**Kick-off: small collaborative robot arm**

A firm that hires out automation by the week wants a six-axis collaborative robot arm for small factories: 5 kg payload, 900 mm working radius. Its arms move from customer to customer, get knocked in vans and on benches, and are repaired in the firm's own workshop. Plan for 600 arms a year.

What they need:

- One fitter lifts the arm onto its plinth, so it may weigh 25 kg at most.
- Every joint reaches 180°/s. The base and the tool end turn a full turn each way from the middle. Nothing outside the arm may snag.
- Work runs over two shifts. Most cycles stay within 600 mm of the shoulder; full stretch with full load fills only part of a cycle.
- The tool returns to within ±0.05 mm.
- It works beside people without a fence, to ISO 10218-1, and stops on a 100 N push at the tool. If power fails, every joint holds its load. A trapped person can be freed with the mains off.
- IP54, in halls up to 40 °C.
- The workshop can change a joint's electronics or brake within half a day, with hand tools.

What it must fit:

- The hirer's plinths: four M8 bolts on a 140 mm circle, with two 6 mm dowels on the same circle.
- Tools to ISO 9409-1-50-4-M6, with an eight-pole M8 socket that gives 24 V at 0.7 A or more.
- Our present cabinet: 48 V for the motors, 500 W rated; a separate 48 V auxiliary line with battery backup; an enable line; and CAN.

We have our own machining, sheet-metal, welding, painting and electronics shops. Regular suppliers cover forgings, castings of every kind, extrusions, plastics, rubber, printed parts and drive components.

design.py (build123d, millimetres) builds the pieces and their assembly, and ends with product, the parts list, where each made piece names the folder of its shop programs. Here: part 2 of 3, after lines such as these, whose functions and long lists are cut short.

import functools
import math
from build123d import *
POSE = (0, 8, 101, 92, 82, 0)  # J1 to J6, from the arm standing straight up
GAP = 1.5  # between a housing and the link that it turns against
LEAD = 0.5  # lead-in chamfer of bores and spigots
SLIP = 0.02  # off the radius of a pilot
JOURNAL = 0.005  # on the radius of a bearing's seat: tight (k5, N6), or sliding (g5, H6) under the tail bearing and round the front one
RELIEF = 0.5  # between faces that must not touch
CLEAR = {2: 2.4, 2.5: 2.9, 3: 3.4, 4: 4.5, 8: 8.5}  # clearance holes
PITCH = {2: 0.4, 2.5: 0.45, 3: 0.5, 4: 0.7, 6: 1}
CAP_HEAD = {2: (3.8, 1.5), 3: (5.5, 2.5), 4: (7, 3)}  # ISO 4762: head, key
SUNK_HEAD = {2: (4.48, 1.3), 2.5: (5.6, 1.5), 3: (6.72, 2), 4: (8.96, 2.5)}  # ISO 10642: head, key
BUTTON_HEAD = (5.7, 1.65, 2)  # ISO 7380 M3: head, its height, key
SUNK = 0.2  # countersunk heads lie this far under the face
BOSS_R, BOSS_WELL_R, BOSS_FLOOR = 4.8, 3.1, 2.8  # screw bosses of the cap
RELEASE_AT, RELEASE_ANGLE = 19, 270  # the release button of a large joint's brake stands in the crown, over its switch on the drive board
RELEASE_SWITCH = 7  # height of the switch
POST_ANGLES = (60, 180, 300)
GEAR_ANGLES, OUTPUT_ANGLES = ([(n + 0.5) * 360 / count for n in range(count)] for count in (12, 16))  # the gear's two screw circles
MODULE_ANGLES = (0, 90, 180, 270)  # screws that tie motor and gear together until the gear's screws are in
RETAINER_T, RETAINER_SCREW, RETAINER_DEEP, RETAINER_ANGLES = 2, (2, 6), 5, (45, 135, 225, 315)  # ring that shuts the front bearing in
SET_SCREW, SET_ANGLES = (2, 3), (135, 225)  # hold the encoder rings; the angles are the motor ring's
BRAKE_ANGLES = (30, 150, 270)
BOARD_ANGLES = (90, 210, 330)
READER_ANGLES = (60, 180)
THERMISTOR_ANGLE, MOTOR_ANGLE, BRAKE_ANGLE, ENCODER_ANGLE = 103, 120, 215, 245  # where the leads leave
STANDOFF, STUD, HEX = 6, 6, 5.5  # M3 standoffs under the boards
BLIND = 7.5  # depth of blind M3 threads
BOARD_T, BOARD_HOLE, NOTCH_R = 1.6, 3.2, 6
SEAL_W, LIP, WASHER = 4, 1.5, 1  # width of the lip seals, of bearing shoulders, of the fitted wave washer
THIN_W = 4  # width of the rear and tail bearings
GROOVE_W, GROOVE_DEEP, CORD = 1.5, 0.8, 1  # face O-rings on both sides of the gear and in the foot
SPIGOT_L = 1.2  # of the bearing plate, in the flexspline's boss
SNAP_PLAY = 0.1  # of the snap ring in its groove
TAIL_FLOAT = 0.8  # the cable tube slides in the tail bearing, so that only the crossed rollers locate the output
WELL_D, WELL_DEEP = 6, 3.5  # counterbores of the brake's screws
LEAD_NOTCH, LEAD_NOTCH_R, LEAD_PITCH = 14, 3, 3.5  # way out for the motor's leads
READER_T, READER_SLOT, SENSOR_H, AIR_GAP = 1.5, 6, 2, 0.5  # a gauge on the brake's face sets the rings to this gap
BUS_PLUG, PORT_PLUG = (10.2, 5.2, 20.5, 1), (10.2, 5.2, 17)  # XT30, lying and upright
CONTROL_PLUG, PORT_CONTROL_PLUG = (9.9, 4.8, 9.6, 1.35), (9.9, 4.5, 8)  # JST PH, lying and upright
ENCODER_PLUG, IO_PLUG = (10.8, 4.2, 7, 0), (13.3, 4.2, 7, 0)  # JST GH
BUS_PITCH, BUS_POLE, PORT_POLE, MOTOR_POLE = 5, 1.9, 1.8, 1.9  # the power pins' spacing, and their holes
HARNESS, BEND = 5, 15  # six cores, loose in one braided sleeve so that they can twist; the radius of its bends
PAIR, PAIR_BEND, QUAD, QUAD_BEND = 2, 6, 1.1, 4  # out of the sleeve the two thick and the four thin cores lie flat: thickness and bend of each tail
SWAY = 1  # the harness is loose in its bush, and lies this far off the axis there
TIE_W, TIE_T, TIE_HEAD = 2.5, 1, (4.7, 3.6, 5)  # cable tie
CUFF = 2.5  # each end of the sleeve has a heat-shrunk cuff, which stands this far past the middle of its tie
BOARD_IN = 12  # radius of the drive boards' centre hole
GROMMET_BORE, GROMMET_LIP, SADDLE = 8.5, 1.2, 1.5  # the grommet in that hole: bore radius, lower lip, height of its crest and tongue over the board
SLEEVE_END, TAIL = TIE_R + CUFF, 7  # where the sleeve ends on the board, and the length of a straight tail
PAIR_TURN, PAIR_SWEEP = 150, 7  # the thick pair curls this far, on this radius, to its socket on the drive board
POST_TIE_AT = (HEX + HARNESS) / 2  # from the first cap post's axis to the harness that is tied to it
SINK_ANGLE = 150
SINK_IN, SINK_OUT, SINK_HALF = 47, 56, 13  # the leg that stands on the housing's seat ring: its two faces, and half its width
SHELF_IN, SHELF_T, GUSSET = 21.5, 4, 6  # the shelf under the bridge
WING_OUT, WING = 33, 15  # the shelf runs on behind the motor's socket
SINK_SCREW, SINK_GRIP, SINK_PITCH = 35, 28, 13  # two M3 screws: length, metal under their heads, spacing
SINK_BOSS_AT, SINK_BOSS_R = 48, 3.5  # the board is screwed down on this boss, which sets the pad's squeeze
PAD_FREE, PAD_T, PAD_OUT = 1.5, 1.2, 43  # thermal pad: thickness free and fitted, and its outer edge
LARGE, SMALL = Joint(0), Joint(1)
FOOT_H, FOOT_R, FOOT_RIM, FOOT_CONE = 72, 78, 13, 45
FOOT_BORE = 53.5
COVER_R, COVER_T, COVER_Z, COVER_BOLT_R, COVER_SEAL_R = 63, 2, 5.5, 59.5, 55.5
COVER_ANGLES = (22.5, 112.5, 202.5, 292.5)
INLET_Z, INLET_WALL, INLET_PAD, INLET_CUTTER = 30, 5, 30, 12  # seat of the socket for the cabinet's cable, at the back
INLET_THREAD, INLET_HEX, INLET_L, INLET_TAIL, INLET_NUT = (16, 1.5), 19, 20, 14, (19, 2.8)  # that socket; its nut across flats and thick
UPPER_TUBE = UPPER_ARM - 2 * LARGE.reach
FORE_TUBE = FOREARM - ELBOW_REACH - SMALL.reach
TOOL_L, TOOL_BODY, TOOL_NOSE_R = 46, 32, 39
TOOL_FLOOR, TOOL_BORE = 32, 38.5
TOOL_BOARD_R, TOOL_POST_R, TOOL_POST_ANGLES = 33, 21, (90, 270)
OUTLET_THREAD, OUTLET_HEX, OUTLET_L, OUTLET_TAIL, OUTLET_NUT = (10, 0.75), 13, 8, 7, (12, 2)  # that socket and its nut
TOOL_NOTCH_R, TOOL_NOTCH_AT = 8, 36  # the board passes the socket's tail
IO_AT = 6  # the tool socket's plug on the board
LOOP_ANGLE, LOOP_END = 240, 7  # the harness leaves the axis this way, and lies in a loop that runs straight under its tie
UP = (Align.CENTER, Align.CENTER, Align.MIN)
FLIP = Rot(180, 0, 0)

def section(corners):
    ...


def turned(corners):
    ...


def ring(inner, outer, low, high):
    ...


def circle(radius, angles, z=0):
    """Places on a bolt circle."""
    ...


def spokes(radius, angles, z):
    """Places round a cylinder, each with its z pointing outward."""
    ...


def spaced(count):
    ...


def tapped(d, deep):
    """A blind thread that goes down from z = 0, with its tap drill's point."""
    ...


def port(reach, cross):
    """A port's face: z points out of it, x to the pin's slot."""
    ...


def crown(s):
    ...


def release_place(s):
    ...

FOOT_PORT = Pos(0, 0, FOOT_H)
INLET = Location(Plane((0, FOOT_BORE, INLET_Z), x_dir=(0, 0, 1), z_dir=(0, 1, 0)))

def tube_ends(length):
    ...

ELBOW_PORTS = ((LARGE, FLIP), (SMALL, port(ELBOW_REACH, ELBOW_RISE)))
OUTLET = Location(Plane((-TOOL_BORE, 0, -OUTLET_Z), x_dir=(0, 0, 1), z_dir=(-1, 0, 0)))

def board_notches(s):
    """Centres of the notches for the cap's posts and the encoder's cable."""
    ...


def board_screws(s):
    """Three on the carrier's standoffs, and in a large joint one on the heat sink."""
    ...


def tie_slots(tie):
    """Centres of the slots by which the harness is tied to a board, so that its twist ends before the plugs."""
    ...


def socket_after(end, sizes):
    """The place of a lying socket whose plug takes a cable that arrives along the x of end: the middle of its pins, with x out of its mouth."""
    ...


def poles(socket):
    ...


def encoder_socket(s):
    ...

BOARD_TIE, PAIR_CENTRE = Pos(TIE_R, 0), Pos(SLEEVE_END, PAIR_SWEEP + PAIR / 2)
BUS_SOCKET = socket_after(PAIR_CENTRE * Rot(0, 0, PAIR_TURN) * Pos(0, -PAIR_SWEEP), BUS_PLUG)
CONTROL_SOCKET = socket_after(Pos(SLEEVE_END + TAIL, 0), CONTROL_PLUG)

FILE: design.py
def drive_board(s):
    with BuildPart() as part:
        with BuildSketch():
            Circle(s.board_r)
            Circle(BOARD_IN, mode=Mode.SUBTRACT)
            with Locations(board_notches(s)):
                Circle(NOTCH_R, mode=Mode.SUBTRACT)
            with Locations(board_screws(s)):
                Circle(BOARD_HOLE / 2, mode=Mode.SUBTRACT)
            with Locations(tie_slots(BOARD_TIE)):
                SlotOverall(TIE_W + 2, TIE_T + 1, mode=Mode.SUBTRACT)
            with Locations(poles(BUS_SOCKET)):
                Circle(BUS_POLE / 2, mode=Mode.SUBTRACT)
            with Locations(poles(circle(s.plug_r, [s.port_angle])[0])):
                Circle(PORT_POLE / 2, mode=Mode.SUBTRACT)
            with Locations([circle(s.plug_r, [MOTOR_ANGLE])[0] * Pos(0, n * LEAD_PITCH) for n in (-1, 0, 1)]):
                Circle(MOTOR_POLE / 2, mode=Mode.SUBTRACT)
        extrude(amount=BOARD_T)
    return part.part


def make_large_drive_board():
    return drive_board(LARGE)


def make_small_drive_board():
    return drive_board(SMALL)


def grommet_section():
    """z = 0 is the board's top. The mouth is the inside of the harness's bend, and runs into the bore on a small radius."""
    flare, low, lip = BEND - HARNESS / 2, -BOARD_T - GROMMET_LIP, BOARD_IN + GROMMET_LIP / 2
    with BuildSketch(Plane.XZ) as half:
        with BuildLine():
            mouth = CenterArc((BEND, SADDLE - flare), flare, 90, math.degrees(math.asin((BEND - GROMMET_BORE) / flare)))
            Polyline(mouth @ 1, (GROMMET_BORE, low), (BOARD_IN - 0.2, low), (lip, -BOARD_T - 0.4), (lip, -BOARD_T), (BOARD_IN + 0.1, -BOARD_T), (BOARD_IN + 0.1, 0), (BEND, 0), mouth @ 0)
        make_face()
        fillet(half.vertices().sort_by_distance(mouth @ 1)[0], 3)
    return half.sketch


def make_grommet():
    """Lines a drive board's centre hole and carries the harness round its bend; the tongue cushions it under the tie."""
    with BuildPart() as part:
        with BuildSketch():
            Rectangle(SLEEVE_END, HARNESS, align=(Align.MIN, Align.CENTER))
            Circle(BEND, mode=Mode.SUBTRACT)
        extrude(amount=SADDLE)
        revolve(grommet_section(), Axis.Z)
    return part.part


def sink_section(stock=0):
    """The extruded angle (x, z), with stock on its foot and its top."""
    foot, top, under = LARGE.post_z - stock, LARGE.board_z + stock, LARGE.board_z - PAD_T - SHELF_T
    return [(SINK_IN, foot), (SINK_OUT, foot), (SINK_OUT, top), (SHELF_IN, top), (SHELF_IN, under), (SINK_IN, under, GUSSET)]


def sink_screws(z):
    return [Pos((SINK_IN + SINK_OUT) / 2, side * SINK_PITCH / 2, z) for side in (-1, 1)]


def make_heat_sink():
    """Takes the large bridge's heat from the thermal pad to the housing, past brake and motor, which it doesn't touch. Its foot is set on thermal paste."""
    s, down = LARGE, (Align.CENTER, Align.CENTER, Align.MAX)
    with BuildPart() as part:
        extrude(Pos(0, SINK_HALF, 0) * section(sink_section()), amount=2 * SINK_HALF + WING, dir=(0, -1, 0))
        with Locations((WING_OUT, -SINK_HALF, s.post_z)):
            Box(SINK_OUT - WING_OUT, WING, s.board_z - s.post_z, align=(Align.MIN, Align.MAX, Align.MIN), mode=Mode.SUBTRACT)
        with BuildSketch(Plane.XY.offset(s.board_z)):
            Circle(s.back_r)
            with Locations((SINK_BOSS_AT, 0)):
                Circle(SINK_BOSS_R, mode=Mode.SUBTRACT)
        extrude(amount=-PAD_T, mode=Mode.SUBTRACT)
        with Locations((SINK_BOSS_AT, 0, s.board_z)):
            add(tapped(3, BLIND), mode=Mode.SUBTRACT)
        with Locations(sink_screws(s.post_z + SINK_GRIP)):
            Cylinder(CLEAR[3] / 2, SINK_GRIP, align=down, mode=Mode.SUBTRACT)
            Cylinder(WELL_D / 2, s.board_z - s.post_z, align=UP, mode=Mode.SUBTRACT)
    return part.part


def pad_outline():
    inner, wing, side, end = SHELF_IN + RELIEF, WING_OUT - RELIEF, SINK_HALF - RELIEF, RELIEF - SINK_HALF - WING
    return [(inner, end), (wing, end), (wing, -side), (PAD_OUT, -side), (PAD_OUT, side), (inner, side)]


def make_thermal_pad():
    with BuildPart() as part:
        with BuildSketch() as pad:
            Polygon(*pad_outline(), align=None)
            fillet(pad.vertices(), PAD_FREE)
        extrude(amount=PAD_FREE)
    return part.part


LOOP = Pos((Rot(0, 0, LOOP_ANGLE) * Pos(BEND - SWAY, BEND)).position)  # the centre of the harness's loop in the tool flange
TOOL_TIE = LOOP * Pos(BEND, LOOP_END) * Rot(0, 0, 90)
TOOL_BUS = socket_after(TOOL_TIE * Pos(CUFF + TAIL, 0), BUS_PLUG)
TOOL_CONTROL = socket_after(TOOL_TIE * Pos(CUFF + TAIL, TAIL + QUAD_BEND) * Rot(0, 0, 90), CONTROL_PLUG)
IO_SOCKET = circle(IO_AT, [180])[0]


def make_tool_board():
    with BuildPart() as part:
        with BuildSketch():
            Circle(TOOL_BOARD_R)
            with Locations((-TOOL_NOTCH_AT, 0)):
                Circle(TOOL_NOTCH_R, mode=Mode.SUBTRACT)
            with Locations(circle(TOOL_POST_R, TOOL_POST_ANGLES)):
                Circle(BOARD_HOLE / 2, mode=Mode.SUBTRACT)
            with Locations(tie_slots(TOOL_TIE)):
                SlotOverall(TIE_W + 2, TIE_T + 1, mode=Mode.SUBTRACT)
            with Locations(poles(TOOL_BUS)):
                Circle(BUS_POLE / 2, mode=Mode.SUBTRACT)
        extrude(amount=BOARD_T)
    return part.part


# ================================================================ bought units
def holed(corners, *patterns):
    """A turned ring with circles of holes: (diameter, radius, angles, from z, to z)."""
    with BuildPart() as part:
        revolve(section(corners), Axis.Z)
        for d, radius, angles, low, high in patterns:
            with Locations(circle(radius, angles, low)):
                Cylinder(d / 2, high - low, align=UP, mode=Mode.SUBTRACT)
    return part.part


def raceway(s, r, play):
    middle, half = (s.bearing_z + s.brim_z) / 2, s.roller + play
    return [(r, middle - half), (r + half, middle), (r, middle + half)]


def make_outer_race(s):
    bore = s.race_r + 0.1
    return holed([(s.gear_r - SLIP, s.brim_z), (s.gear_r - SLIP, s.bearing_z, LEAD), (bore, s.bearing_z), *raceway(s, bore, 0), (bore, s.brim_z)],
                 (CLEAR[s.screw], s.gear_bolt_r, GEAR_ANGLES, s.bearing_z, s.brim_z), (s.module_screw, s.module_bolt_r, MODULE_ANGLES, s.brim_z - 9, s.brim_z))


def make_inner_race(s):
    """The inner ring with the crossed rollers on it."""
    end = s.brim_z - 1
    return holed([(s.teeth_r + 0.6, s.bearing_z), (s.race_r, s.bearing_z), *raceway(s, s.race_r, 0), (s.race_r, end), (s.teeth_r + 0.6, end)],
                 (s.screw, s.spline_bolt_r, OUTPUT_ANGLES, s.bearing_z, s.web_z + s.output_screw + 2))


def make_circular_spline(s):
    # The splines are drawn round and without their teeth
    return holed([(s.teeth_r + 0.1, s.spline_z), (s.spline_r, s.spline_z, LEAD), (s.spline_r, s.bearing_z), (s.teeth_r + 0.1, s.bearing_z)],
                 (CLEAR[s.screw], s.spline_bolt_r, OUTPUT_ANGLES, s.spline_z, s.bearing_z))


def make_flexspline(s):
    # The unit's own O-ring, between this boss and the outer race, is left out
    bore, back, web, boss = s.teeth_r - 0.9, s.teeth_r - 0.4, s.plate_z - SPIGOT_L - RELIEF, s.boss_r
    return holed([(bore, s.spline_z + 1), (s.teeth_r, s.spline_z + 1), (s.teeth_r, s.bearing_z), (back, s.bearing_z + 1), (back, web - 0.5), (boss, web - 0.5), (boss, s.brim_z),
                  (s.gear_r - SLIP, s.brim_z), (s.gear_r - SLIP, s.plate_z), (boss, s.plate_z, 0.3), (boss, web), (bore, web)],
                 (CLEAR[s.screw], s.gear_bolt_r, GEAR_ANGLES, s.brim_z, s.plate_z), (CLEAR[s.module_screw], s.module_bolt_r, MODULE_ANGLES, s.brim_z, s.plate_z))


def make_wave_generator(s):
    """The cam; its hub runs in a lip seal, which keeps the gear's grease out of the hollow shaft."""
    low, end, well, hub = s.spline_z + 1, s.pocket_z + RELIEF, s.front_bearing[0] + 0.5, s.cam_seal[0]
    pilot = s.front_bearing[0] + 2 * JOURNAL - SLIP  # slides on the shaft's ground nose
    return holed([(s.shaft_in, s.cam_z), (well, s.cam_z), (well, end), (hub, end, LEAD), (hub, low), (s.cam_r, low), (s.cam_r, s.bearing_z),
                  (pilot, s.bearing_z, 0.3), (pilot, s.nose_z), (s.shaft_in, s.nose_z)],
                 (CLEAR[s.cam_screw], s.cam_bolt_r, spaced(s.cam_screws), s.cam_z, s.nose_z))


def make_flexible_bearing(s):
    low, high, outer = s.spline_z + 1, s.bearing_z, s.teeth_r - 0.95
    return turned([(s.cam_r, low), (s.cam_r + 1.3, low), (s.cam_r + 1.3, low + 1.5), (outer - 1.3, low + 1.5), (outer - 1.3, low), (outer, low),
                   (outer, high), (outer - 1.3, high), (outer - 1.3, high - 1.5), (s.cam_r + 1.3, high - 1.5), (s.cam_r + 1.3, high), (s.cam_r, high)])


def make_stator(s):
    with BuildPart() as part:
        revolve(section(ring(s.air_r, s.stator_r, s.stack_z, s.stack_end)), Axis.Z)
        with Locations(circle(s.air_r, spaced(18), s.stack_z)):  # slot mouths
            Box(2.4, 1.2, s.stack, align=UP, mode=Mode.SUBTRACT)
    return part.part


def make_windings(s):
    inner, edge = s.air_r + 1.3, 0.3 * s.overhang
    with BuildPart() as part:
        for root, tip in ((s.stack_z, s.stack_z - s.overhang), (s.stack_end, s.stack_end + s.overhang)):
            revolve(section([(inner, root), (s.winding_r, root), (s.winding_r, tip, edge), (inner, tip, edge)]), Axis.Z)
            with Locations(circle((inner + s.winding_r) / 2, [angle + 10 for angle in spaced(18)], tip)):  # between the coils
                Box(s.winding_r - inner + 2, 1, s.overhang, mode=Mode.SUBTRACT)
    return part.part


def make_magnet_rotor(s):
    outer = s.air_r - 0.6
    with BuildPart() as part:
        revolve(section(ring(s.rotor_r, outer, s.stack_z - 2, s.stack_end + 2)), Axis.Z)
        with Locations(circle(outer, spaced(16), s.stack_z - 2)):  # between the magnets
            Box(4, 0.6, s.stack + 4, align=UP, mode=Mode.SUBTRACT)
    return part.part


def make_bearing_ring(sizes, outer):
    """A sealed thin ball bearing; the balls are drawn with the inner ring."""
    bore, outside, width = sizes
    middle, ball = (bore + outside) / 2, 0.27 * (outside - bore)
    with BuildPart() as part:
        with BuildSketch(Plane.XZ):
            low, high = (middle + ball / 2, outside) if outer else (bore, middle - ball / 2)
            Polygon(*ring(low, high, 0, width), align=None)
            with Locations((middle, width / 2)):
                Circle(ball + 0.03 * outer, mode=Mode.SUBTRACT if outer else Mode.ADD)
        revolve(axis=Axis.Z)
    return part.part


def make_lip_seal(shaft, bore):
    lip = shaft - 0.1
    return turned([(bore, 0), (bore, SEAL_W), (bore - 1, SEAL_W), (bore - 1, 1.2), (shaft + 1.4, 1.2), (shaft + 1.1, SEAL_W - 0.6), (shaft + 0.4, SEAL_W - 0.6), (lip, SEAL_W - 1.4), (shaft + 0.5, 0)])


def make_wave_washer(s):
    # Its waves stand 1.7 high when free; it is drawn as a flat ring at the fitted height
    return turned(ring(s.rear_bearing[1] - 1.9, s.rear_bearing[1] - 0.2, 0, WASHER))


def make_snap_ring(s):
    with BuildPart() as part:
        with BuildSketch():
            Circle(s.snap_r + s.snap_w)
            Circle(s.snap_r, mode=Mode.SUBTRACT)
            with Locations((s.snap_r, 0)):
                Rectangle(3 * s.snap_w, 2 * s.snap_w, mode=Mode.SUBTRACT)
        extrude(amount=s.snap_t)
    return part.part


def make_cable_tie(lift):
    """Drawn closed round the harness, which lies along x, lift over the board, and under the board between its two slots."""
    r = HARNESS / 2
    with BuildPart() as part:
        with BuildSketch(Plane.YZ):
            for more, mode in ((TIE_T, Mode.ADD), (0, Mode.SUBTRACT)):
                with Locations((0, lift + r)):
                    Circle(r + more, mode=mode)
                    Rectangle(2 * (r + more), lift + r + BOARD_T + more, align=(Align.CENTER, Align.MAX), mode=mode)
        extrude(amount=TIE_W / 2, both=True)
        with Locations((0, r, RELIEF)):
            Box(*TIE_HEAD, align=(Align.CENTER, Align.MIN, Align.MIN))
    return part.part


def make_post_tie():
    """Drawn closed round a cap post, which stands on z, and the harness that lies along its flat toward -y."""
    r, (wide, thick, long) = HEX / 2 / math.cos(math.radians(30)), TIE_HEAD
    end = POST_TIE_AT + HARNESS / 2
    with BuildPart() as part:
        with BuildSketch():
            with Locations((0, (r - end) / 2)):
                SlotCenterToCenter(end - r, 2 * (r + TIE_T), rotation=90)
                SlotCenterToCenter(end - r, 2 * r, rotation=90, mode=Mode.SUBTRACT)
        extrude(amount=TIE_W / 2, both=True)
        with Locations((0, -end - TIE_T / 4, 0)):
            Box(long, thick, wide, align=(Align.CENTER, Align.MAX, Align.CENTER))
    return part.part


def make_o_ring(radius):
    with BuildPart() as part:
        Torus(radius, CORD / 2)
    return part.part


BRAKE_STACK = (1.5, 2.2, 2, 0.15)  # friction flange, disc, armature, air gap
SLEEVE_R = 2.6  # spacer sleeves of the brake


def brake_level(s, layers):
    return s.brake_z + sum(BRAKE_STACK[:layers])


def make_brake_body(s):
    with BuildPart() as part:
        revolve(section(ring(s.brake_in, s.brake_r, s.brake_z, brake_level(s, 1))), Axis.Z)
        revolve(section([(s.brake_in, brake_level(s, 4)), (s.brake_r, brake_level(s, 4)), (s.brake_r, s.carrier_z, 0.3), (s.brake_in, s.carrier_z)]), Axis.Z)
        with Locations(circle(s.brake_bolt_r, BRAKE_ANGLES, s.brake_z)):
            Cylinder(SLEEVE_R, s.brake_l, align=UP)
            Cylinder(CLEAR[3] / 2, s.brake_l, align=UP, mode=Mode.SUBTRACT)
    return part.part


def make_brake_armature(s):
    low, high = brake_level(s, 2), brake_level(s, 3)
    return holed(ring(s.brake_in, s.brake_r - 0.3, low, high), (2 * SLEEVE_R + 0.1, s.brake_bolt_r, BRAKE_ANGLES, low, high))


def make_brake_disc(s):
    with BuildPart() as part:
        revolve(section([(0, s.brake_z + 0.5), (s.brake_in - 0.7, s.brake_z + 0.5), (s.brake_in - 0.7, brake_level(s, 1) + 0.03), (s.lining_r, brake_level(s, 1) + 0.03),
                         (s.lining_r, brake_level(s, 2) - 0.03), (s.brake_in - 0.7, brake_level(s, 2) - 0.03), (s.brake_in - 0.7, brake_level(s, 4)), (0, brake_level(s, 4))]), Axis.Z)
        with BuildSketch(Plane.XY.offset(s.brake_z)):
            Circle(s.disc_r)
            Rectangle(2 * (s.flat + SLIP), 2 * s.disc_r + 1, mode=Mode.INTERSECT)
        extrude(amount=s.brake_l, mode=Mode.SUBTRACT)
    return part.part


def set_screws(s, which):
    """Where the tops of an encoder ring's two set screws lie; their tips bear on the shaft or on the cable tube."""
    if which == "motor":
        return spokes(s.track_seat - SLIP + SET_SCREW[1], SET_ANGLES, s.track_z - 4.6)
    return spokes(s.tail_r - JOURNAL + SET_SCREW[1], s.set_angles, s.track_z + 1.4)


def encoder_ring(corners, screws):
    with BuildPart() as part:
        revolve(section(corners), Axis.Z)
        with Locations([place * Pos(0, 0, -SET_SCREW[1] / 2) for place in screws]):
            Cylinder(SET_SCREW[0] / 2, SET_SCREW[1] + 1, mode=Mode.SUBTRACT)
    return part.part


def make_motor_track(s):
    low, web, hub, inner = s.track_z - 8.5, s.track_z - 3.5, s.track_seat + SET_SCREW[1], s.track_r - 3.5
    return encoder_ring([(s.track_seat, low, 0.3), (hub, low), (hub, web), (s.track_r, web), (s.track_r, s.track_z), (inner, s.track_z),
                         (inner, web + 1), (s.track_seat, web + 1)], set_screws(s, "motor"))


def make_output_track(s):
    bore, hub, outer, top = s.tail_r + SLIP, s.tail_r + SET_SCREW[1], s.track_r - 4.2, s.floor_z - TAIL_FLOAT
    return encoder_ring([(bore, s.track_z - 2, 0.3), (outer, s.track_z - 2), (outer, s.track_z), (hub, s.track_z), (hub, top - 0.3), (s.tail_r + 1, top - 0.3),
                         (s.tail_r + 1, top), (bore, top)], set_screws(s, "output"))


def make_reader(s):
    low = s.floor_z - READER_T
    with BuildPart() as part:
        add(holed(ring(s.tail_r + SET_SCREW[1] + RELIEF, s.carrier_in - 0.3, low, s.floor_z), (CLEAR[2], s.reader_bolt_r, READER_ANGLES, low, s.floor_z)))
        with Locations(*circle(s.track_r - 1.8, [300], low), *circle(s.track_r - 5.5, [120], low)):  # a sensor over each track
            Box(2, 5, SENSOR_H, align=(Align.CENTER, Align.CENTER, Align.MAX))
        with Locations(circle(s.carrier_in - 2.3, [ENCODER_ANGLE], low)):  # the cable's root
            Box(3.4, 5, 2, align=(Align.CENTER, Align.CENTER, Align.MAX))
    return part.part


def make_plug(sizes):
    """A board socket with its keyed plug in it; the cable leaves along z."""
    wide, thick, long = sizes[:3]
    with BuildPart() as part:
        Box(thick, wide, 0.6 * long, align=UP)
        chamfer(part.edges().filter_by(Axis.Z).sort_by(Axis.Y)[:2], thick / 4)
        Box(thick - 0.8, wide - 3, long, align=UP)
        with Locations((0, 0, 0.8 * long)):  # finger grip
            Box(thick - 0.4, wide - 1, 0.15 * long)
    return part.part


def make_release_switch():
    with BuildPart() as part:
        Box(6, 6, 3.5, align=UP)
        Cylinder(1.75, RELEASE_SWITCH, align=UP)
    return part.part


def make_panel_socket(thread, hexagon, long, tail, poles):
    """It is put in from behind the panel, whose back lies at z = 0, and its lead is on it."""
    d = thread[0]
    with BuildPart() as part:
        with BuildSketch():
            RegularPolygon(hexagon / 2, 6, major_radius=False, rotation=30)
        extrude(amount=-2.5)
        revolve(section([(0, -tail), (d / 2 - 1, -tail, LEAD), (d / 2 - 1, 0), (d / 2, 0), (d / 2, long, 0.3), (d / 2 - 1, long), (d / 2 - 1, long - 1), (0, long - 1)]), Axis.Z)
        with Locations(circle(d / 4, spaced(poles), long - 1)):  # contacts
            Cylinder(d / 22, 4, mode=Mode.SUBTRACT)
    return part.part


def make_panel_nut(thread, nut):
    bore, (across, thick) = thread[0] / 2, nut
    with BuildPart() as part:
        revolve(section([(bore, 0, 0.2 * thread[1]), (0.58 * across, 0), (0.58 * across, thick - 0.05 * across), (0.49 * across, thick), (bore, thick, 0.2 * thread[1])]), Axis.Z)
        with BuildSketch():
            RegularPolygon(across / 2, 6, major_radius=False)
        extrude(amount=thick, mode=Mode.INTERSECT)
    return part.part


def standoff_thread(long):
    return min(long - 1.5, STUD)


def make_standoff(long):
    down, relief = (Align.CENTER, Align.CENTER, Align.MAX), 1.5 * PITCH[3]
    with BuildPart() as part:
        Cylinder(0.59 * HEX, long, align=UP)
        chamfer(part.edges().filter_by(GeomType.CIRCLE), 0.08 * HEX)
        with BuildSketch():
            RegularPolygon(HEX / 2, 6, major_radius=False, rotation=30)
        extrude(amount=long, mode=Mode.INTERSECT)
        with Locations((0, 0, long)):
            Cylinder(1.5, standoff_thread(long), align=down, mode=Mode.SUBTRACT)
        Cylinder(1.5 - 0.65 * PITCH[3], relief, align=down)
        with Locations((0, 0, -relief)):
            Cylinder(1.5, STUD - relief, align=down)
        chamfer(part.edges().group_by(Axis.Z)[0], 0.6 * PITCH[3])
    return part.part


def keyed(corners, top, key, deep):
    with BuildPart() as part:
        revolve(section(corners), Axis.Z)
        with BuildSketch(Plane.XY.offset(top)):
            RegularPolygon(key / 2, 6, major_radius=False)
        extrude(amount=-deep, mode=Mode.SUBTRACT)
    return part.part


@functools.cache
def make_cap_screw(d, long):
    head, key = CAP_HEAD[d]
    return keyed([(0, -long), (d / 2, -long, 0.12 * d), (d / 2, 0), (head / 2, 0), (head / 2, d, 0.1 * d), (0, d)], d, key, 0.55 * d)


def make_button_screw(long):
    head, high, key = BUTTON_HEAD
    with BuildPart() as part:
        add(keyed([(0, -long), (1.5, -long, 0.3), (1.5, 0), (head / 2, 0), (head / 2, high), (0, high)], high, key, 0.6 * high))
        fillet(part.edges().filter_by(GeomType.CIRCLE).sort_by(Axis.Z)[-1], 0.8 * high)
    return part.part


@functools.cache
def make_sunk_screw(d, long):
    head, key = SUNK_HEAD[d]
    return keyed([(0, -long), (d / 2, -long, 0.1 * d), (d / 2, (d - head) / 2), (head / 2, 0), (0, 0)], 0, key, 0.44 * d)


@functools.cache
def make_set_screw(d, long):
    return keyed([(0, -long), (d / 2, -long, 0.12 * d), (d / 2, 0), (0, 0)], 0, 0.45 * d, 0.6 * d)


@functools.cache
def make_pin(d, long):
    return turned([(0, 0), (d / 2, 0, 0.1 * d), (d / 2, long, 0.1 * d), (0, long)])


# ================================================================ where everything lies
SIZES = [LARGE] * 3 + [SMALL] * 3
LINKS = ["base", "shoulder", "upper arm", "forearm", "wrist 1", "wrist 2", "tool"]
HOUSING_LINK = [LINKS[n] for n in (1, 2, 2, 3, 4, 5)]  # J1 and J2 turn their housings, J3 to J6 their outputs
OUTPUT_LINK = [LINKS[n] for n in (0, 1, 3, 4, 5, 6)]
LARGE_PORT, SMALL_PORT, SEAM = port(LARGE.reach, LARGE.cross), port(SMALL.reach, SMALL.cross), Pos(0, 0, -GAP)
TURN = [Rot(0, 0, angle) for angle in (POSE[0] + 90, POSE[1], POSE[2] + 180, *POSE[3:])]

J1 = FOOT_PORT * SEAM.inverse() * TURN[0]
J2 = J1 * LARGE_PORT * SEAM.inverse() * TURN[1]
UPPER_ENDS = [J2 * LARGE_PORT * end for end in tube_ends(UPPER_TUBE)]
J3 = UPPER_ENDS[1] * LARGE_PORT.inverse()
ELBOW = J3 * TURN[2] * SEAM * FLIP
FORE_ENDS = [ELBOW * ELBOW_PORTS[1][1] * end for end in tube_ends(FORE_TUBE)]
J4 = FORE_ENDS[1] * SMALL_PORT.inverse()
J5 = J4 * TURN[3] * SEAM * SMALL_PORT.inverse()
J6 = J5 * TURN[4] * SEAM * SMALL_PORT.inverse()
TOOL = J6 * TURN[5] * SEAM
HOUSINGS = [J1, J2, J3, J4, J5, J6]
OUTPUTS = [frame * (turn.inverse() if k < 2 else turn) for k, (frame, turn) in enumerate(zip(HOUSINGS, TURN))]
TOOL_BOARD_Z = STANDOFF - TOOL_FLOOR


def link_screws(s):
    return spokes(s.band_r - SUNK, s.angles, -s.band_w / 2)


def link_pin(s):
    return spokes(s.band_r - SUNK - s.link_screw, [0], -s.band_w / 2)


def hanging(s, angle):
    """A socket under the drive board's rim."""
    return circle(s.plug_r, [angle], s.board_z)[0] * FLIP


def lying(socket, sizes, board_z):
    """The back of a socket that lies on a board."""
    return socket * Pos(-sizes[3], 0, board_z + BOARD_T + sizes[1] / 2) * Rot(0, 90, 0)


def post_tie(s):
    return circle(s.post_r, POST_ANGLES[:1], s.post_tie_z)[0]


@functools.cache
def layout(s):
    """Every piece of a joint: what it turns with, and where its copies lie."""
    here = [Pos()]
    facing = lambda places: [place * FLIP for place in places]
    fixed = {name: here for name in ("housing", "cap", "cap gasket", "outer race", "flexspline", "bearing plate", "motor casing", "stator", "windings",
                                     "brake body", "brake armature", "carrier", "encoder reader")}
    fixed |= {"cap ring": [crown(s)], "output seal": [Pos(0, 0, s.seal_z)], "shaft seal": [Pos(0, 0, s.hub_z + SEAL_W) * FLIP],
              "front bearing outer ring": [Pos(0, 0, s.front_z)], "rear bearing outer ring": [Pos(0, 0, s.wall_z)], "tail bearing outer ring": [Pos(0, 0, s.floor_z)],
              "bearing retainer": [Pos(0, 0, s.casing_z)], "retainer screw": circle(s.retainer_bolt_r, RETAINER_ANGLES, s.casing_z + RETAINER_T - SUNK),
              "wave washer": [Pos(0, 0, s.wall_z + THIN_W)], "drive board": [Pos(0, 0, s.board_z)], "grommet": [Pos(0, 0, s.board_z + BOARD_T)],
              "cable tie": [BOARD_TIE * Pos(0, 0, s.board_z + BOARD_T)], "post tie": [post_tie(s)], "plate O-ring": [Pos(0, 0, s.plate_z + GROOVE_DEEP / 2)],
              "gear screw": facing(circle(s.gear_bolt_r, GEAR_ANGLES, s.bearing_z)), "module screw": circle(s.module_bolt_r, MODULE_ANGLES, s.seat_z - SUNK),
              "brake screw": circle(s.brake_bolt_r, BRAKE_ANGLES, s.back_z - WELL_DEEP), "reader screw": facing(circle(s.reader_bolt_r, READER_ANGLES, s.floor_z - READER_T)),
              "standoff": circle(s.brake_bolt_r, BOARD_ANGLES, s.back_z), "board screw": circle(s.brake_bolt_r, BOARD_ANGLES, s.board_z + BOARD_T),
              "cap post": [place * Rot(0, 0, 30) for place in circle(s.post_r, POST_ANGLES, s.post_z)], "cap screw": circle(s.post_r, POST_ANGLES, s.post_z + s.post + BOSS_FLOOR),
              "bus plug": [lying(BUS_SOCKET, BUS_PLUG, s.board_z)], "control plug": [lying(CONTROL_SOCKET, CONTROL_PLUG, s.board_z)],
              "port plug": [hanging(s, s.port_angle)], "port control plug": [hanging(s, s.port_control_angle)], "encoder plug": [lying(encoder_socket(s), ENCODER_PLUG, s.board_z)],
              "motor plug": [hanging(s, MOTOR_ANGLE)], "brake plug": [hanging(s, BRAKE_ANGLE)], "thermistor plug": [hanging(s, THERMISTOR_ANGLE)]}
    if s is LARGE:
        sink = Rot(0, 0, SINK_ANGLE)
        fixed |= {"heat sink": [sink], "sink screw": [sink * place for place in sink_screws(s.post_z + SINK_GRIP)],
                  "thermal pad": [sink * Pos(0, 0, s.board_z - PAD_T)], "bridge screw": [sink * Pos(SINK_BOSS_AT, 0, s.board_z + BOARD_T)],
                  "release button": [release_place(s)], "release switch": circle(RELEASE_AT, [RELEASE_ANGLE], s.board_z + BOARD_T)}
    rotor = {name: here for name in ("rotor shaft", "magnet rotor", "clamp ring", "wave generator", "flexible bearing", "brake disc", "motor encoder ring")}
    rotor |= {"front bearing inner ring": [Pos(0, 0, s.front_z)], "rear bearing inner ring": [Pos(0, 0, s.wall_z)],
              "snap ring": [Pos(0, 0, s.front_z - s.snap_t)], "motor ring screw": set_screws(s, "motor"),
              "cam screw": facing(circle(s.cam_bolt_r, spaced(s.cam_screws), s.cam_z))}
    output = {name: here for name in ("inner race", "circular spline", "output flange", "cable tube", "cable bush", "output encoder ring")}
    output |= {"tail bearing inner ring": [Pos(0, 0, s.floor_z)], "O-ring": [Pos(0, 0, s.spline_z - GROOVE_DEEP / 2)], "seam band": [SEAM],
               "output screw": facing(circle(s.spline_bolt_r, OUTPUT_ANGLES, s.web_z)), "link screw": [SEAM * place for place in link_screws(s)],
               "link pin": [SEAM * place for place in link_pin(s)], "cam seal": [Pos(0, 0, s.pocket_z)], "output ring screw": set_screws(s, "output")}
    return {name: (role, places) for role, group in (("fixed", fixed), ("rotor", rotor), ("output", output)) for name, places in group.items()}


def places_in(k, name):
    role, places = layout(SIZES[k])[name]
    return [(OUTPUTS if role == "output" else HOUSINGS)[k] * place for place in places]


def fitted(s, name, piece):
    """The copies of a piece in the three joints of one size."""
    return [place * piece for k in range(6) if SIZES[k] is s for place in places_in(k, name)]


def copies(k, *names):
    """The names of the copies of these pieces in joint k."""
    counts = [len(layout(SIZES[k])[name][1]) for name in names]
    return [f"{SIZES[k].name} {name}-{k % 3 * count + n + 1}" for name, count in zip(names, counts) for n in range(count)]


def numbered(name, count, first=1):
    return [f"{name}-{n}" for n in range(first, first + count)]


def point(frame, x=0, y=0, z=0):
    return [round(v, 4) for v in (frame * Pos(x, y, z)).position]


def way(frame, x=0, y=0, z=1):
    return [round(v, 6) for v in (frame * Pos(x, y, z)).position - frame.position]


# ================================================================ pieces
GREY, BLACK, SILVER = "#565b5f paint", "black rubber", "#b9b9bd anodised aluminium"


def made(name, material, finish):
    return {"folder": name.lower().replace(" ", "_"), "material": material, "finish": finish}


def bought(name, material, finish, grams, threads=()):
    return {"bought": name, "material": material, "finish": finish, "grams": grams} | ({"threads": list(threads)} if threads else {})


def thread(d, start, end, male=False, pitch=None):
    return {"male": male, "d": d, "pitch": pitch or PITCH[d], "from": start, "to": end}


def bolt_circle(d, radius, angles, start, end):
    return [thread(d, point(place, z=start), point(place, z=end)) for place in circle(radius, angles)]


def standoff(long, metal="brass"):
    grams = round({"brass": 0.22, "aluminium": 0.07}[metal] * long + 0.1, 1)
    return bought(f"male-female hexagon standoff M3 x {long} + {STUD}, {HEX} across flats, {metal}", metal, metal, grams,
                  [thread(3, [0, 0, -1.5 * PITCH[3]], [0, 0, -STUD], male=True), thread(3, [0, 0, long], [0, 0, long - standoff_thread(long)])])


def panel_socket(name, size, long, grams):
    return bought(name, "nickel-plated brass", "nickel", grams, [thread(size[0], [0, 0, 0], [0, 0, long], male=True, pitch=size[1])])


def panel_nut(size, nut, grams):
    return bought(f"thin panel nut M{size[0]}x{size[1]}, hexagon {nut[0]}, {nut[1]} thick, brass", "brass", "nickel", grams, [thread(size[0], [0, 0, 0], [0, 0, nut[1]], pitch=size[1])])


def set_threads(s, which):
    return [thread(SET_SCREW[0], point(place), point(place, z=-SET_SCREW[1])) for place in set_screws(s, which)]


def o_ring(radius):
    return {"bought": f"ORING {2 * radius - CORD:g}x{CORD}"}

def joint_pieces(s):
    pick = lambda large, small: large if s is LARGE else small
    gear = f"strain wave reducer, hat unit {s.gear} with crossed roller bearing, 100 to 1, " + pick("high-torque, 87 N m rated for life, 140 N m average, 204 N m peak", "24 N m rated, 54 N m peak")
    motor = f"frameless torque motor {2 * s.stator_r:g} x {s.stack}, bore {2 * s.rotor_r:g}, 48 V, with thermistor, " + pick("2.1 N m, 15.5 A, 3100 rpm", "0.5 N m, 5.5 A, 4000 rpm")
    brake = f"spring-applied hollow brake {2 * s.brake_r} x {s.brake_l}, 48 V, " + pick("2.5 N m, 8 W", "0.5 N m, 5 W")
    encoder = f"dual absolute magnetic encoder {2 * s.track_r:.0f}, two rings on set-screw hubs and reading board, 20 bit, 5 V"
    pieces = {name: made(f"{s.name} {name}", *stuff) for name, stuff in {
        "housing": ("aluminium A356", GREY), "cap": ("ABS", "white plastic"), "cap ring": ("TPU", "#e6f03c plastic"), "cap gasket": ("rubber NBR", "dark grey rubber"),
        "seam band": ("rubber EPDM", BLACK), "output flange": ("aluminium 6061-T6", "#4a4c4e anodised aluminium"), "cable tube": ("aluminium 6061-T6", "aluminium"),
        "cable bush": ("rubber NBR", BLACK), "bearing plate": ("aluminium 6061-T6", "aluminium"), "motor casing": ("aluminium 6061-T6", "aluminium"),
        "rotor shaft": ("alloy steel 42CrMo4", "bright steel"), "clamp ring": ("alloy steel 42CrMo4", "bright steel"), "carrier": ("aluminium 6061-T6", "aluminium"),
        "bearing retainer": ("aluminium 5052-H32", "aluminium"), "drive board": ("FR4", "green")}.items()}
    pieces["grommet"] = made("Grommet", "rubber NBR", BLACK)
    if s is LARGE:
        pieces |= {"release button": made("Release button", "rubber EPDM", "#e6f03c rubber"),
                   "release switch": bought(f"tactile switch 6 x 6, {RELEASE_SWITCH} high, 12 V, 50 mA", "PA6 with tinned brass", "black plastic", 0.3),
                   "heat sink": made("Large heat sink", "aluminium 6063-T6", "aluminium"), "thermal pad": made("Large thermal pad", "silicone", "#7fa6c9 rubber"),
                   "sink screw": {"bought": f"ISO4762 M3x{SINK_SCREW}"}, "bridge screw": {"bought": "ISO7380 M3x8"}}
    tie = bought(f"cable tie {TIE_W} x 100, nylon, 80 N", "pa66", "black plastic", 0.3) | {"flexible": True}
    power = lambda socket: bought(f"keyed connector XT30, 2 poles, board socket {socket} with plug XT30U-F for 1.5 mm2, 15 A, 30 A peak", "PA6 with gold-plated brass", "#e0a818 plastic", 2.5)
    control = lambda socket: bought(f"keyed connector JST PH, 4 poles, board socket {socket} with plug for 0.22 mm2, 2 A", "PA6 with tinned brass", "white plastic", 0.5)
    pieces |= {
        "outer race": bought(gear, "bearing steel", "bright steel", pick(505, 228), bolt_circle(s.module_screw, s.module_bolt_r, MODULE_ANGLES, s.brim_z, s.brim_z - 9)),
        "inner race": bought(gear, "bearing steel", "bright steel", pick(400, 175), bolt_circle(s.screw, s.spline_bolt_r, OUTPUT_ANGLES, s.bearing_z, s.web_z + s.output_screw + 2)),
        "circular spline": bought(gear, "ductile iron", "grey steel", pick(170, 82)),
        "flexspline": bought(gear, "alloy steel", "blackened steel", pick(110, 55)),
        "wave generator": bought(gear, "alloy steel", "grey steel", pick(64, 21)),
        "flexible bearing": bought(gear, "bearing steel", "bright steel", pick(55, 24)),
        "stator": bought(motor, "laminated silicon steel", "steel", pick(272, 68)),  # with the copper in its slots
        "windings": bought(motor, "copper, potted", "copper", pick(195, 70)),
        "magnet rotor": bought(motor, "steel ring with neodymium magnets", "nickel", pick(171, 54)),
        "brake body": bought(brake, "steel with copper coil", "blackened steel", pick(320, 120)),
        "brake armature": bought(brake, "steel", "zinc steel", pick(55, 28)),
        "brake disc": bought(brake, "steel with friction lining", "#6b5a48 plastic", pick(32, 14)),
        "motor encoder ring": bought(encoder, "steel with magnetic track", "blackened steel", pick(27, 21), set_threads(s, "motor")),
        "output encoder ring": bought(encoder, "steel with magnetic track", "blackened steel", pick(17, 12), set_threads(s, "output")),
        "encoder reader": bought(encoder, "glass epoxy", "green", pick(8, 4)),
        "wave washer": bought(f"wave spring washer for a {2 * s.rear_bearing[1]:g} mm bearing, 40 N", "spring steel", "blackened steel", 0.5),
        "output seal": bought(f"thin rotary shaft seal {2 * s.gear_r} x {2 * s.seal_r:g} x {SEAL_W}, nbr", "rubber NBR", BLACK, pick(7, 4)),
        "shaft seal": bought(f"thin rotary shaft seal {2 * s.front_bearing[0]:g} x {2 * s.front_bearing[1]} x {SEAL_W}, nbr", "rubber NBR", BLACK, pick(3, 2)),
        "cam seal": bought(f"thin rotary shaft seal {2 * s.cam_seal[0]} x {2 * s.cam_seal[1]:g} x {SEAL_W}, nbr", "rubber NBR", BLACK, pick(3, 2)),
        "snap ring": bought(f"shaft snap ring, plain circlip SW {2 * s.front_bearing[0]:g} x {s.snap_t}, groove {2 * s.snap_r:g} x {s.snap_t + SNAP_PLAY:g}",
                            "spring steel", "blackened steel", pick(3, 1.3)),
        "cable tie": tie, "post tie": tie, "O-ring": o_ring(s.o_ring_r), "plate O-ring": o_ring(s.plate_ring_r),
        "bus plug": power("XT30PW-M"), "port plug": power("XT30UPB-M"), "control plug": control("S4B-PH-K"), "port control plug": control("B4B-PH-K"),
        "motor plug": bought("keyed connector MR30, 3 poles, board socket with plug, 15 A, 30 A peak", "PA6 with gold-plated brass", "#e0a818 plastic", 3),
        "brake plug": bought("keyed connector JST PH, 2 poles, board socket with plug, 2 A", "PA6 with tinned brass", "white plastic", 0.3),
        "thermistor plug": bought("keyed connector JST ZH, 2 poles, board socket with plug, 1 A", "PA6 with tinned brass", "white plastic", 0.2),
        "encoder plug": bought("keyed connector JST GH, 6 poles, board socket with plug, 1 A", "PA6 with tinned brass", "white plastic", 0.4),
        "standoff": standoff(STANDOFF), "cap post": standoff(s.post, "aluminium"),
        "gear screw": {"bought": f"ISO4762 M{s.screw}x{s.gear_screw}"}, "output screw": {"bought": f"ISO4762 M{s.screw}x{s.output_screw}"},
        "cam screw": {"bought": f"ISO4762 M{s.cam_screw}x{s.cam_screw_l}"}, "module screw": {"bought": f"ISO10642 M{s.module_screw}x{s.module_screw_l}"},
        "brake screw": {"bought": f"ISO4762 M3x{s.brake_screw}"}, "reader screw": {"bought": "ISO4762 M2x6"},
        "board screw": {"bought": "ISO4762 M3x5"}, "cap screw": {"bought": "ISO4762 M3x8"},
        "retainer screw": {"bought": "ISO10642 M{}x{}".format(*RETAINER_SCREW)},
        **{f"{which} ring screw": {"bought": "ISO4026 M{}x{}".format(*SET_SCREW)} for which in ("motor", "output")},
        "link screw": {"bought": f"ISO10642 M{s.screw}x{s.link_screw}"}, "link pin": {"bought": f"ISO2338 {s.screw}x{s.link_screw}"}}
    for name, sizes in (("front", s.front_bearing), ("rear", s.rear_bearing), ("tail", s.tail_bearing)):
        bore, outside, width = sizes
        grams = round(0.0095 * (outside**2 - bore**2) * width, 1)
        for half in ("inner", "outer"):
            pieces[f"{name} bearing {half} ring"] = bought(f"thin section ball bearing {2 * bore:g} x {2 * outside:g} x {width}, sealed", "bearing steel", "bright steel", grams)
    return {f"{s.name} {name}": entry for name, entry in pieces.items()}


def all_pieces():
    pieces = joint_pieces(LARGE) | joint_pieces(SMALL) | {
        "Foot": made("Foot", "aluminium 6061-T6", SILVER), "Foot cover": made("Foot cover", "aluminium 5052-H32", "aluminium"), "Cover screw": {"bought": "ISO4762 M3x8"},
        "Cover O-ring": o_ring(COVER_SEAL_R),
        "Base socket": panel_socket("circular panel socket with O-ring and potted lead, rear mount, M16 fixing thread, 2 power poles and earth 20 A, 4 signal poles 2 A, 60 V, IP67",
                                    INLET_THREAD, INLET_L, 30),
        "Base socket nut": panel_nut(INLET_THREAD, INLET_NUT, 3.1), "Tool socket nut": panel_nut(OUTLET_THREAD, OUTLET_NUT, 0.9),
        "Upper arm": made("Upper arm", "aluminium A356", GREY), "Elbow": made("Elbow", "aluminium A356", GREY), "Forearm": made("Forearm", "aluminium A356", GREY),
        "Tool flange": made("Tool flange", "aluminium 6061-T6", SILVER), "Tool board": made("Tool board", "FR4", "green"),
        "Tool socket": panel_socket("circular panel socket M8 with O-ring, rear mount, 8 poles, 30 V, 1.5 A, IP67", OUTLET_THREAD, OUTLET_L, 6),
        "Tool standoff": standoff(STANDOFF), "Tool board screw": {"bought": "ISO4762 M3x5"},
        "Tool signal plug": bought("keyed connector JST GH, 8 poles, board socket with plug, 1 A", "PA6 with tinned brass", "white plastic", 0.5)}
    pieces |= {f"Tool {name}": pieces[f"Small {name}"] for name in ("bus plug", "control plug", "cable tie")}
    for link, s in (("Upper arm", LARGE), ("Forearm", SMALL)):
        pieces |= {f"{link} screw": pieces[f"{s.name} link screw"], f"{link} pin": pieces[f"{s.name} link pin"],
                   f"{link} band": pieces[f"{s.name} seam band"] | {"finish": "#62676b rubber"}}
    return pieces


TOOL_PLUGS = ["Tool bus plug-1", "Tool control plug-1", "Tool signal plug-1"]


def tube_fittings(link, s):
    return [f"{link}-1", *numbered(f"{link} screw", 2 * s.screws), *numbered(f"{link} pin", 2), *numbered(f"{link} band", 2)]


def all_bodies():
    bodies = {link: [] for link in LINKS}
    bodies["base"] += ["Foot-1", "Foot cover-1", "Cover O-ring-1", "Base socket-1", "Base socket nut-1", *numbered("Cover screw", len(COVER_ANGLES))]
    bodies["upper arm"] += tube_fittings("Upper arm", LARGE)
    bodies["forearm"] += ["Elbow-1", *tube_fittings("Forearm", SMALL)]
    bodies["tool"] += ["Tool flange-1", "Tool socket-1", "Tool socket nut-1", "Tool board-1", *TOOL_PLUGS, "Tool cable tie-1",
                       *numbered("Tool standoff", 2), *numbered("Tool board screw", 2)]
    for k, s in enumerate(SIZES):
        for name, (role, _) in layout(s).items():
            bodies.setdefault({"fixed": HOUSING_LINK[k], "output": OUTPUT_LINK[k], "rotor": f"J{k + 1} rotor"}[role], []).extend(copies(k, name))
    return bodies


SOCKETS = ["Foot-1", "Large housing-1", "Elbow-1", "Small housing-2", "Small housing-3", "Tool flange-1"]  # what each output flange sits in


def all_joins():
    # Every screw, standoff and post is set with medium thread locker.
    # Bands, bushes, grommets, cap rings and release buttons are soft, go on and off by hand, and hold by their own stretch or squeeze
    joins = [*[[plug, "Tool board-1", "solder"] for plug in TOOL_PLUGS], ["Tool cable tie-1", "Tool board-1", "tie"]]
    for link, ports in (("Upper arm", ("Large housing-2", "Large housing-3")), ("Forearm", ("Elbow-1", "Small housing-1"))):
        for n, socket in enumerate(ports, 1):
            joins += [[f"{link} pin-{n}", f"{link}-1", "press"], [f"{link} band-{n}", socket, "press"]]
    for k in range(6):
        joins += [[*copies(k, "seam band"), SOCKETS[k], "press"], [*copies(k, "post tie"), copies(k, "cap post")[0], "tie"]]
        if SIZES[k] is LARGE:
            joins.append([*copies(k, "thermal pad", "heat sink"), "glue"])  # by its adhesive face
            joins += [[*copies(k, "release button", "cap"), "press"], [*copies(k, "release switch", "drive board"), "solder"]]
        for piece, holder, how in (
                ("stator", "motor casing", "glue"), ("magnet rotor", "rotor shaft", "glue"), ("clamp ring", "rotor shaft", "press"), ("bearing plate", "motor casing", "press"),
                ("front bearing inner ring", "rotor shaft", "press"), ("rear bearing inner ring", "rotor shaft", "press"),
                ("tail bearing outer ring", "carrier", "press"), ("shaft seal", "bearing plate", "press"), ("cam seal", "output flange", "press"),
                ("output seal", "housing", "press"), ("cable tube", "output flange", "press"), ("cable bush", "cable tube", "press"), ("link pin", "output flange", "press"),
                ("snap ring", "rotor shaft", "snap"), ("cable tie", "drive board", "tie"), ("grommet", "drive board", "press"), ("cap ring", "cap", "press"),
                *[(f"{name} plug", "drive board", "solder") for name in ("bus", "control", "port", "port control", "motor", "thermistor", "brake", "encoder")]):
            joins += [[copy, *copies(k, holder), how] for copy in copies(k, piece)]
    return joins


# ================================================================ order of assembly
def put(names, frame, sign=1, travel=150):
    return {"put": names, "from": way(frame, z=sign), "travel": travel}


def one_by_one(names, places):
    return [put([name], place, travel=20) for name, place in zip(names, places)]


def joint_steps(k):
    """Joint k is built on the bench: gear and motor go in at the mouth, brake, encoders and board at the back."""
    # A section of the harness is plugged in and tied to the post through the open port. As the seam is closed, its other end is fed through the next joint's tube,
    # one plug after the other, and is plugged in and tied on that board. The bush rides on it; bush and tie are listed with their joint
    frame, name = HOUSINGS[k], f"J{k + 1}"
    listed = lambda names: [f"@{name} {n[1:]}" for n in names] if names[0].startswith("@") else copies(k, *names)
    first = lambda piece: {"put": copies(k, piece)}
    front = lambda *names: put(listed(names), frame, -1)
    back = lambda *names: put(listed(names), frame)
    bearing = lambda which: (f"{which} bearing inner ring", f"{which} bearing outer ring")
    radial = lambda piece: one_by_one(copies(k, piece), places_in(k, piece))
    board = [back("heat sink"), back("sink screw"), back("thermal pad"), back("@board"), back("bridge screw")] if SIZES[k] is LARGE else [back("@board")]
    groups = {
        # The front bearing slides into the plate, and a sleeve through the empty seal seat presses its inner ring onto the shaft: the balls carry no press.
        "plate": [first("bearing plate"), back(*bearing("front")), back("bearing retainer"), back("retainer screw")],
        "rotor": [first("rotor shaft"), back("magnet rotor"), back("clamp ring"), back(*bearing("rear")), front("@plate"), front("snap ring"), front("shaft seal")],
        # Two guide studs in the gear screws' holes clock the plate as it goes into the casing.
        "module": [first("motor casing"), front("stator", "windings"), front("wave washer"), front("@rotor"), front("plate O-ring"),
                   front("outer race", "inner race", "circular spline", "flexspline", "wave generator", "flexible bearing"), front("cam screw"), back("module screw")],
        "flange": [first("output flange"), front("cable tube"), back("cam seal"), back("O-ring"), *radial("link pin")],
        "carrier": [first("carrier"), front(*bearing("tail")), front("encoder reader"), front("reader screw"), back("standoff")],
        "board": [first("drive board"), back("bus plug", "control plug", "encoder plug", *(["release switch"] if SIZES[k] is LARGE else [])),
                  front("port plug", "port control plug", "motor plug", "thermistor plug", "brake plug"), back("grommet")],
        "joint": [first("housing"), front("@module"), front("gear screw"), front("output seal"), front("@flange"), front("output screw"), front("cable bush"),
                  back("brake body", "brake armature", "brake disc"), back("motor encoder ring"), *radial("motor ring screw"),
                  back("output encoder ring"), *radial("output ring screw"), back("@carrier"), back("brake screw"),
                  *board, back("board screw"), back("cap post"), *[{"put": copies(k, tie), "in_place": "tied"} for tie in ("post tie", "cable tie")]]}
    return [{"group": f"{name} {group}", "steps": steps} for group, steps in groups.items()]


def output_steps(k):
    # A band is a closed ring: it waits on its link while the screws go in, and is then stretched onto its seat
    return [*one_by_one(copies(k, "link screw"), places_in(k, "link screw")), {"put": copies(k, "seam band"), "in_place": "opened"}]


def tube_steps(link, s, ends, n):
    screws = numbered(f"{link} screw", s.screws, n * s.screws + 1)
    return [*one_by_one(screws, [ends[n] * place for place in link_screws(s)]), {"put": [f"{link} band-{n + 1}"], "in_place": "opened"}]


def socket_steps(name, frame, long, way_in):
    """A socket comes in by the open end of its piece, and is pushed out through the wall; its nut goes on from outside."""
    return [{"put": [f"{name}-1"], "path": [way(frame, z=-long - 2), way(frame, x=way_in, z=0)]}, put([f"{name} nut-1"], frame)]


def all_steps():
    steps = [step for k in range(6) for step in joint_steps(k)]
    for link, s, ends in (("Upper arm", LARGE, UPPER_ENDS), ("Forearm", SMALL, FORE_ENDS)):
        steps.append({"group": link, "steps": [{"put": [f"{link}-1"]}, *one_by_one(numbered(f"{link} pin", 2), [end * link_pin(s)[0] for end in ends])]})
    steps += [
        {"group": "foot", "steps": [{"put": ["Foot-1"]}, put(["@J1 joint"], J1), *output_steps(0), *socket_steps("Base socket", INLET, INLET_L, -FOOT_H),
                                    put(["Cover O-ring-1"], FLIP), put(["Foot cover-1"], FLIP), put(numbered("Cover screw", len(COVER_ANGLES)), FLIP)]},
        {"group": "tool board", "steps": [{"put": ["Tool board-1"]}, put(TOOL_PLUGS, TOOL), {"put": ["Tool cable tie-1"], "in_place": "tied"}]},
        {"group": "tool", "steps": [{"put": ["Tool flange-1"]}, *socket_steps("Tool socket", TOOL * OUTLET, OUTLET_L, TOOL_L),
                                    put(numbered("Tool standoff", 2), TOOL), put(["@tool board"], TOOL), put(numbered("Tool board screw", 2), TOOL)]},
        {"put": ["@foot"]}, put(["@J2 joint"], J2), *output_steps(1),
        put(["@Upper arm"], UPPER_ENDS[0]), *tube_steps("Upper arm", LARGE, UPPER_ENDS, 0), put(["@J3 joint"], UPPER_ENDS[0]), *tube_steps("Upper arm", LARGE, UPPER_ENDS, 1),
        put(["Elbow-1"], J3, -1), *output_steps(2),
        put(["@Forearm"], FORE_ENDS[0]), *tube_steps("Forearm", SMALL, FORE_ENDS, 0), put(["@J4 joint"], FORE_ENDS[0]), *tube_steps("Forearm", SMALL, FORE_ENDS, 1),
        put(["@J5 joint"], J4, -1), *output_steps(3), put(["@J6 joint"], J5, -1), *output_steps(4), put(["@tool"], J6, -1), *output_steps(5)]
    steps += [put(copies(k, name), HOUSINGS[k], travel=80) for k in range(6) for name in ("cap gasket", "cap", "cap screw", "cap ring")]
    return steps + [put(copies(k, "release button"), HOUSINGS[k] * crown(LARGE), travel=80) for k in range(3)]


# ================================================================ electrics
# The cabinet (left out) feeds the base socket, whose shell earths the foot, with six cores:
#   +48V and GND for the motors and the tool, 10.5 A rated and 25 A peak, through a slow 12 A fuse and two contactors; the chopper that burns off
#     what the motors feed back lies on the arm's side of the contactors;
#   AUX, 48 V and 1.1 A through a 1.6 A fuse, for the brakes and the drive boards' own rails, which the motors can't feed;
#   ENABLE, 48 V and 5 mA, without which the boards make no 12 V; and the CAN pair.
# Each channel of the stop button opens one contactor and one core, the first AUX and the second ENABLE. Either core alone takes the supply from all
# gate drivers and lets all brakes close, whatever the controllers do and the motors feed back.
# To free a person, a key switch gives AUX alone, from the cabinet's battery if the mains are off; a joint's button, in a large cap or on a small board,
# then puts 12 V of its own, made from AUX, on the gates of the bridge's three lower switches, which short the motor's winding, and after them on the
# brake's switch, for as long as it is held. The upper switches get none, so the motor can't drive. ENABLE shuts this 12 V off.
# The six cores run as one harness of seven sections from board to board: socket - J1 - J2 - J3 - J4 - J5 - J6 - tool board. All sections are wired pin to pin:
#   the thick pair, 1.5 mm2 with thin ETFE insulation, on XT30 plugs (1 GND, 2 +48V), whose 15 A and 30 A peak lie above the fuse and the wrist's 16 A peak;
#   the four thin cores, 0.22 mm2, on JST PH plugs (1 CANH, 2 CANL, 3 AUX, 4 ENABLE).
# Each section is gripped only at its ends: by the tie on one board, and by the tie on a cap post of the next housing (the first one by the base socket's
# potting, the last one by a tie on the tool board, the upper arm's by a post at each end). Between them it lies slack, and twists freely over the grommet, along the tube and through the bush.
# Each drive board makes 12 V (0.1 A: gate drivers), 5 V (0.5 A: encoders) and 3.3 V (0.15 A: controller, CAN) from AUX, and has, each on its own plug and cable:
#   the motor, on a three-phase bridge (large 15 A rated, 21.5 A peak; small 4 A at the gear's rating, 9 A peak), by three leads;
#   the winding's thermistor, by a two-core lead; with a second one at the bridge, it holds the current down when the joint is hot;
#   the brake coil, on a low-side switch with a 12 V gate (0.17 A, 0.1 A), by two leads;
#   both encoders, on the controller's SPI, by one six-core cable. Contact is sensed from the motor current and the two encoders.
# The turn that the output is on is written to an FRAM at every quarter turn; without AUX the brake is shut, so the count holds.
# The tool board makes 24 V, 0.8 A for the tool socket, with two outputs, two inputs and two analogue inputs, by one eight-core cable.
def at(body, frame, xyz, heading):
    return [body, point(frame, *xyz), way(frame, *heading)]


def backward(run):
    return [[body, where, [-v for v in heading]] for body, where, heading in reversed(run)]


def laid(body, frame, corners, radius):
    """A cable from the first corner to the last; it takes those between on this radius."""
    points = [Vector(corner) for corner in corners]
    ways = [(b - a).normalized() for a, b in zip(points, points[1:])]
    run = [(points[0], ways[0])]
    for corner, before, after in zip(points[1:], ways, ways[1:]):
        leg = radius * math.tan(math.radians(before.get_angle(after) / 2))
        for where, heading in ((corner - before * leg, before), (corner + after * leg, after)):
            if min((where - other).length for other in (run[-1][0], points[-1])) > 0.1:
                run.append((where, heading))
    return [at(body, frame, where, heading) for where, heading in [*run, (points[-1], ways[-1])]]


def into(body, plug, sizes):
    """A cable's end in its plug."""
    return at(body, plug, (0, 0, sizes[2]), (0, 0, -1))


def tube_run(k):
    """From the sleeve's end on the board, under the tie and over the grommet, into the hollow shaft."""
    s, frame = SIZES[k], HOUSINGS[k]
    high = s.board_z + BOARD_T + SADDLE + HARNESS / 2
    return [*laid(HOUSING_LINK[k], frame, [(SLEEVE_END, 0, high), (0, 0, high), (0, 0, high - BEND)], BEND), at(OUTPUT_LINK[k], frame, (0, 0, s.brim_z), (0, 0, -1))]


def post_end(s):
    """The sleeve's end over the tie on the cap's post."""
    return post_tie(s) * Pos(0, -POST_TIE_AT, CUFF)


def port_run(k):
    """Down the cap's post and round the motor to the middle of the port: a bow with 8 mm of slack or more, of which a full turn takes up 0.3."""
    s = SIZES[k]
    end, level = post_end(s).position, s.cross + SWAY
    return laid(HOUSING_LINK[k], HOUSINGS[k], [end, (end.X, end.Y, level + 2), (s.reach - 10, 0, level), (s.reach - 2, 0, level)], BEND)


def foot_loop():
    """From J1's bush, in a slack loop round the foot, to the base socket."""
    top = FOOT_H + GAP + LARGE.web_z - 3
    level, far = top - BEND, 2 * BEND + 2
    return laid("base", Pos(), [(0, 0, top), (0, 0, level), (far, 0, level - 6), (far, -far, INLET_Z + 9), (0, -far, INLET_Z), (0, FOOT_BORE - INLET_TAIL, INLET_Z)], BEND)


def tool_loop():
    """From J6's bush, in a slack loop over the tool board, to its tie."""
    top, low = GAP + SMALL.web_z - 3, TOOL_BOARD_Z + BOARD_T + HARNESS / 2
    start, level = LOOP_ANGLE - 90, top - BEND
    fall = (level - low) / (BEND * math.radians(360 - start))
    round_it = [at("tool", TOOL * LOOP * Rot(0, 0, angle), (BEND, 0, z), (0, 1, -slope)) for angle, z, slope in ((start, level, 0), (start / 2 + 180, (level + low) / 2, 2 * fall))]
    return [at("tool", TOOL * Rot(0, 0, LOOP_ANGLE), (-SWAY, 0, top), (0, 0, -1)), *round_it, *[at("tool", TOOL * TOOL_TIE, (x, 0, low), (1, 0, 0)) for x in (-LOOP_END, CUFF)]]


def tails(pair, quad):
    return [{"d": PAIR, "finish": "red plastic", "through": pair}, {"d": QUAD, "finish": "grey plastic", "through": quad}]


def board_tails(k):
    """From the sleeve's end on the drive board to the two lying plugs."""
    s, body, frame = SIZES[k], HOUSING_LINK[k], HOUSINGS[k]
    high = s.board_z + BOARD_T + SADDLE + HARNESS / 2
    curl = [at(body, frame * PAIR_CENTRE * Rot(0, 0, turn), (0, -PAIR_SWEEP, high), (1, 0, 0)) for turn in (0, PAIR_TURN / 2)]
    return tails([*curl, into(body, places_in(k, "bus plug")[0], BUS_PLUG)],
                 [at(body, frame, (SLEEVE_END, -QUAD / 2, high), (1, 0, 0)), into(body, places_in(k, "control plug")[0], CONTROL_PLUG)])


def port_tails(k):
    """From the sleeve's end at the post to the two plugs under the drive board."""
    s = SIZES[k]
    step = (s.board_z - PORT_PLUG[2] - s.post_tie_z - CUFF) / 3

    def rising(aside, angle, sizes, radius):
        start, end = (post_end(s) * Pos(aside, 0)).position, (hanging(s, angle) * Pos(0, 0, sizes[2])).position
        return laid(HOUSING_LINK[k], HOUSINGS[k], [start, start + (0, 0, step), (end.X, end.Y, start.Z + 2 * step), end], radius)

    return tails(rising(-QUAD / 2, s.port_angle, PORT_PLUG, PAIR_BEND), rising(PAIR / 2, s.port_control_angle, PORT_CONTROL_PLUG, QUAD_BEND))


def tool_tails():
    start = lambda aside: at("tool", TOOL * TOOL_TIE, (CUFF, aside, TOOL_BOARD_Z + BOARD_T + HARNESS / 2), (1, 0, 0))
    end = lambda socket, sizes: into("tool", TOOL * lying(socket, sizes, TOOL_BOARD_Z), sizes)
    return tails([start(-QUAD / 2), end(TOOL_BUS, BUS_PLUG)], [start(PAIR / 2), end(TOOL_CONTROL, CONTROL_PLUG)])
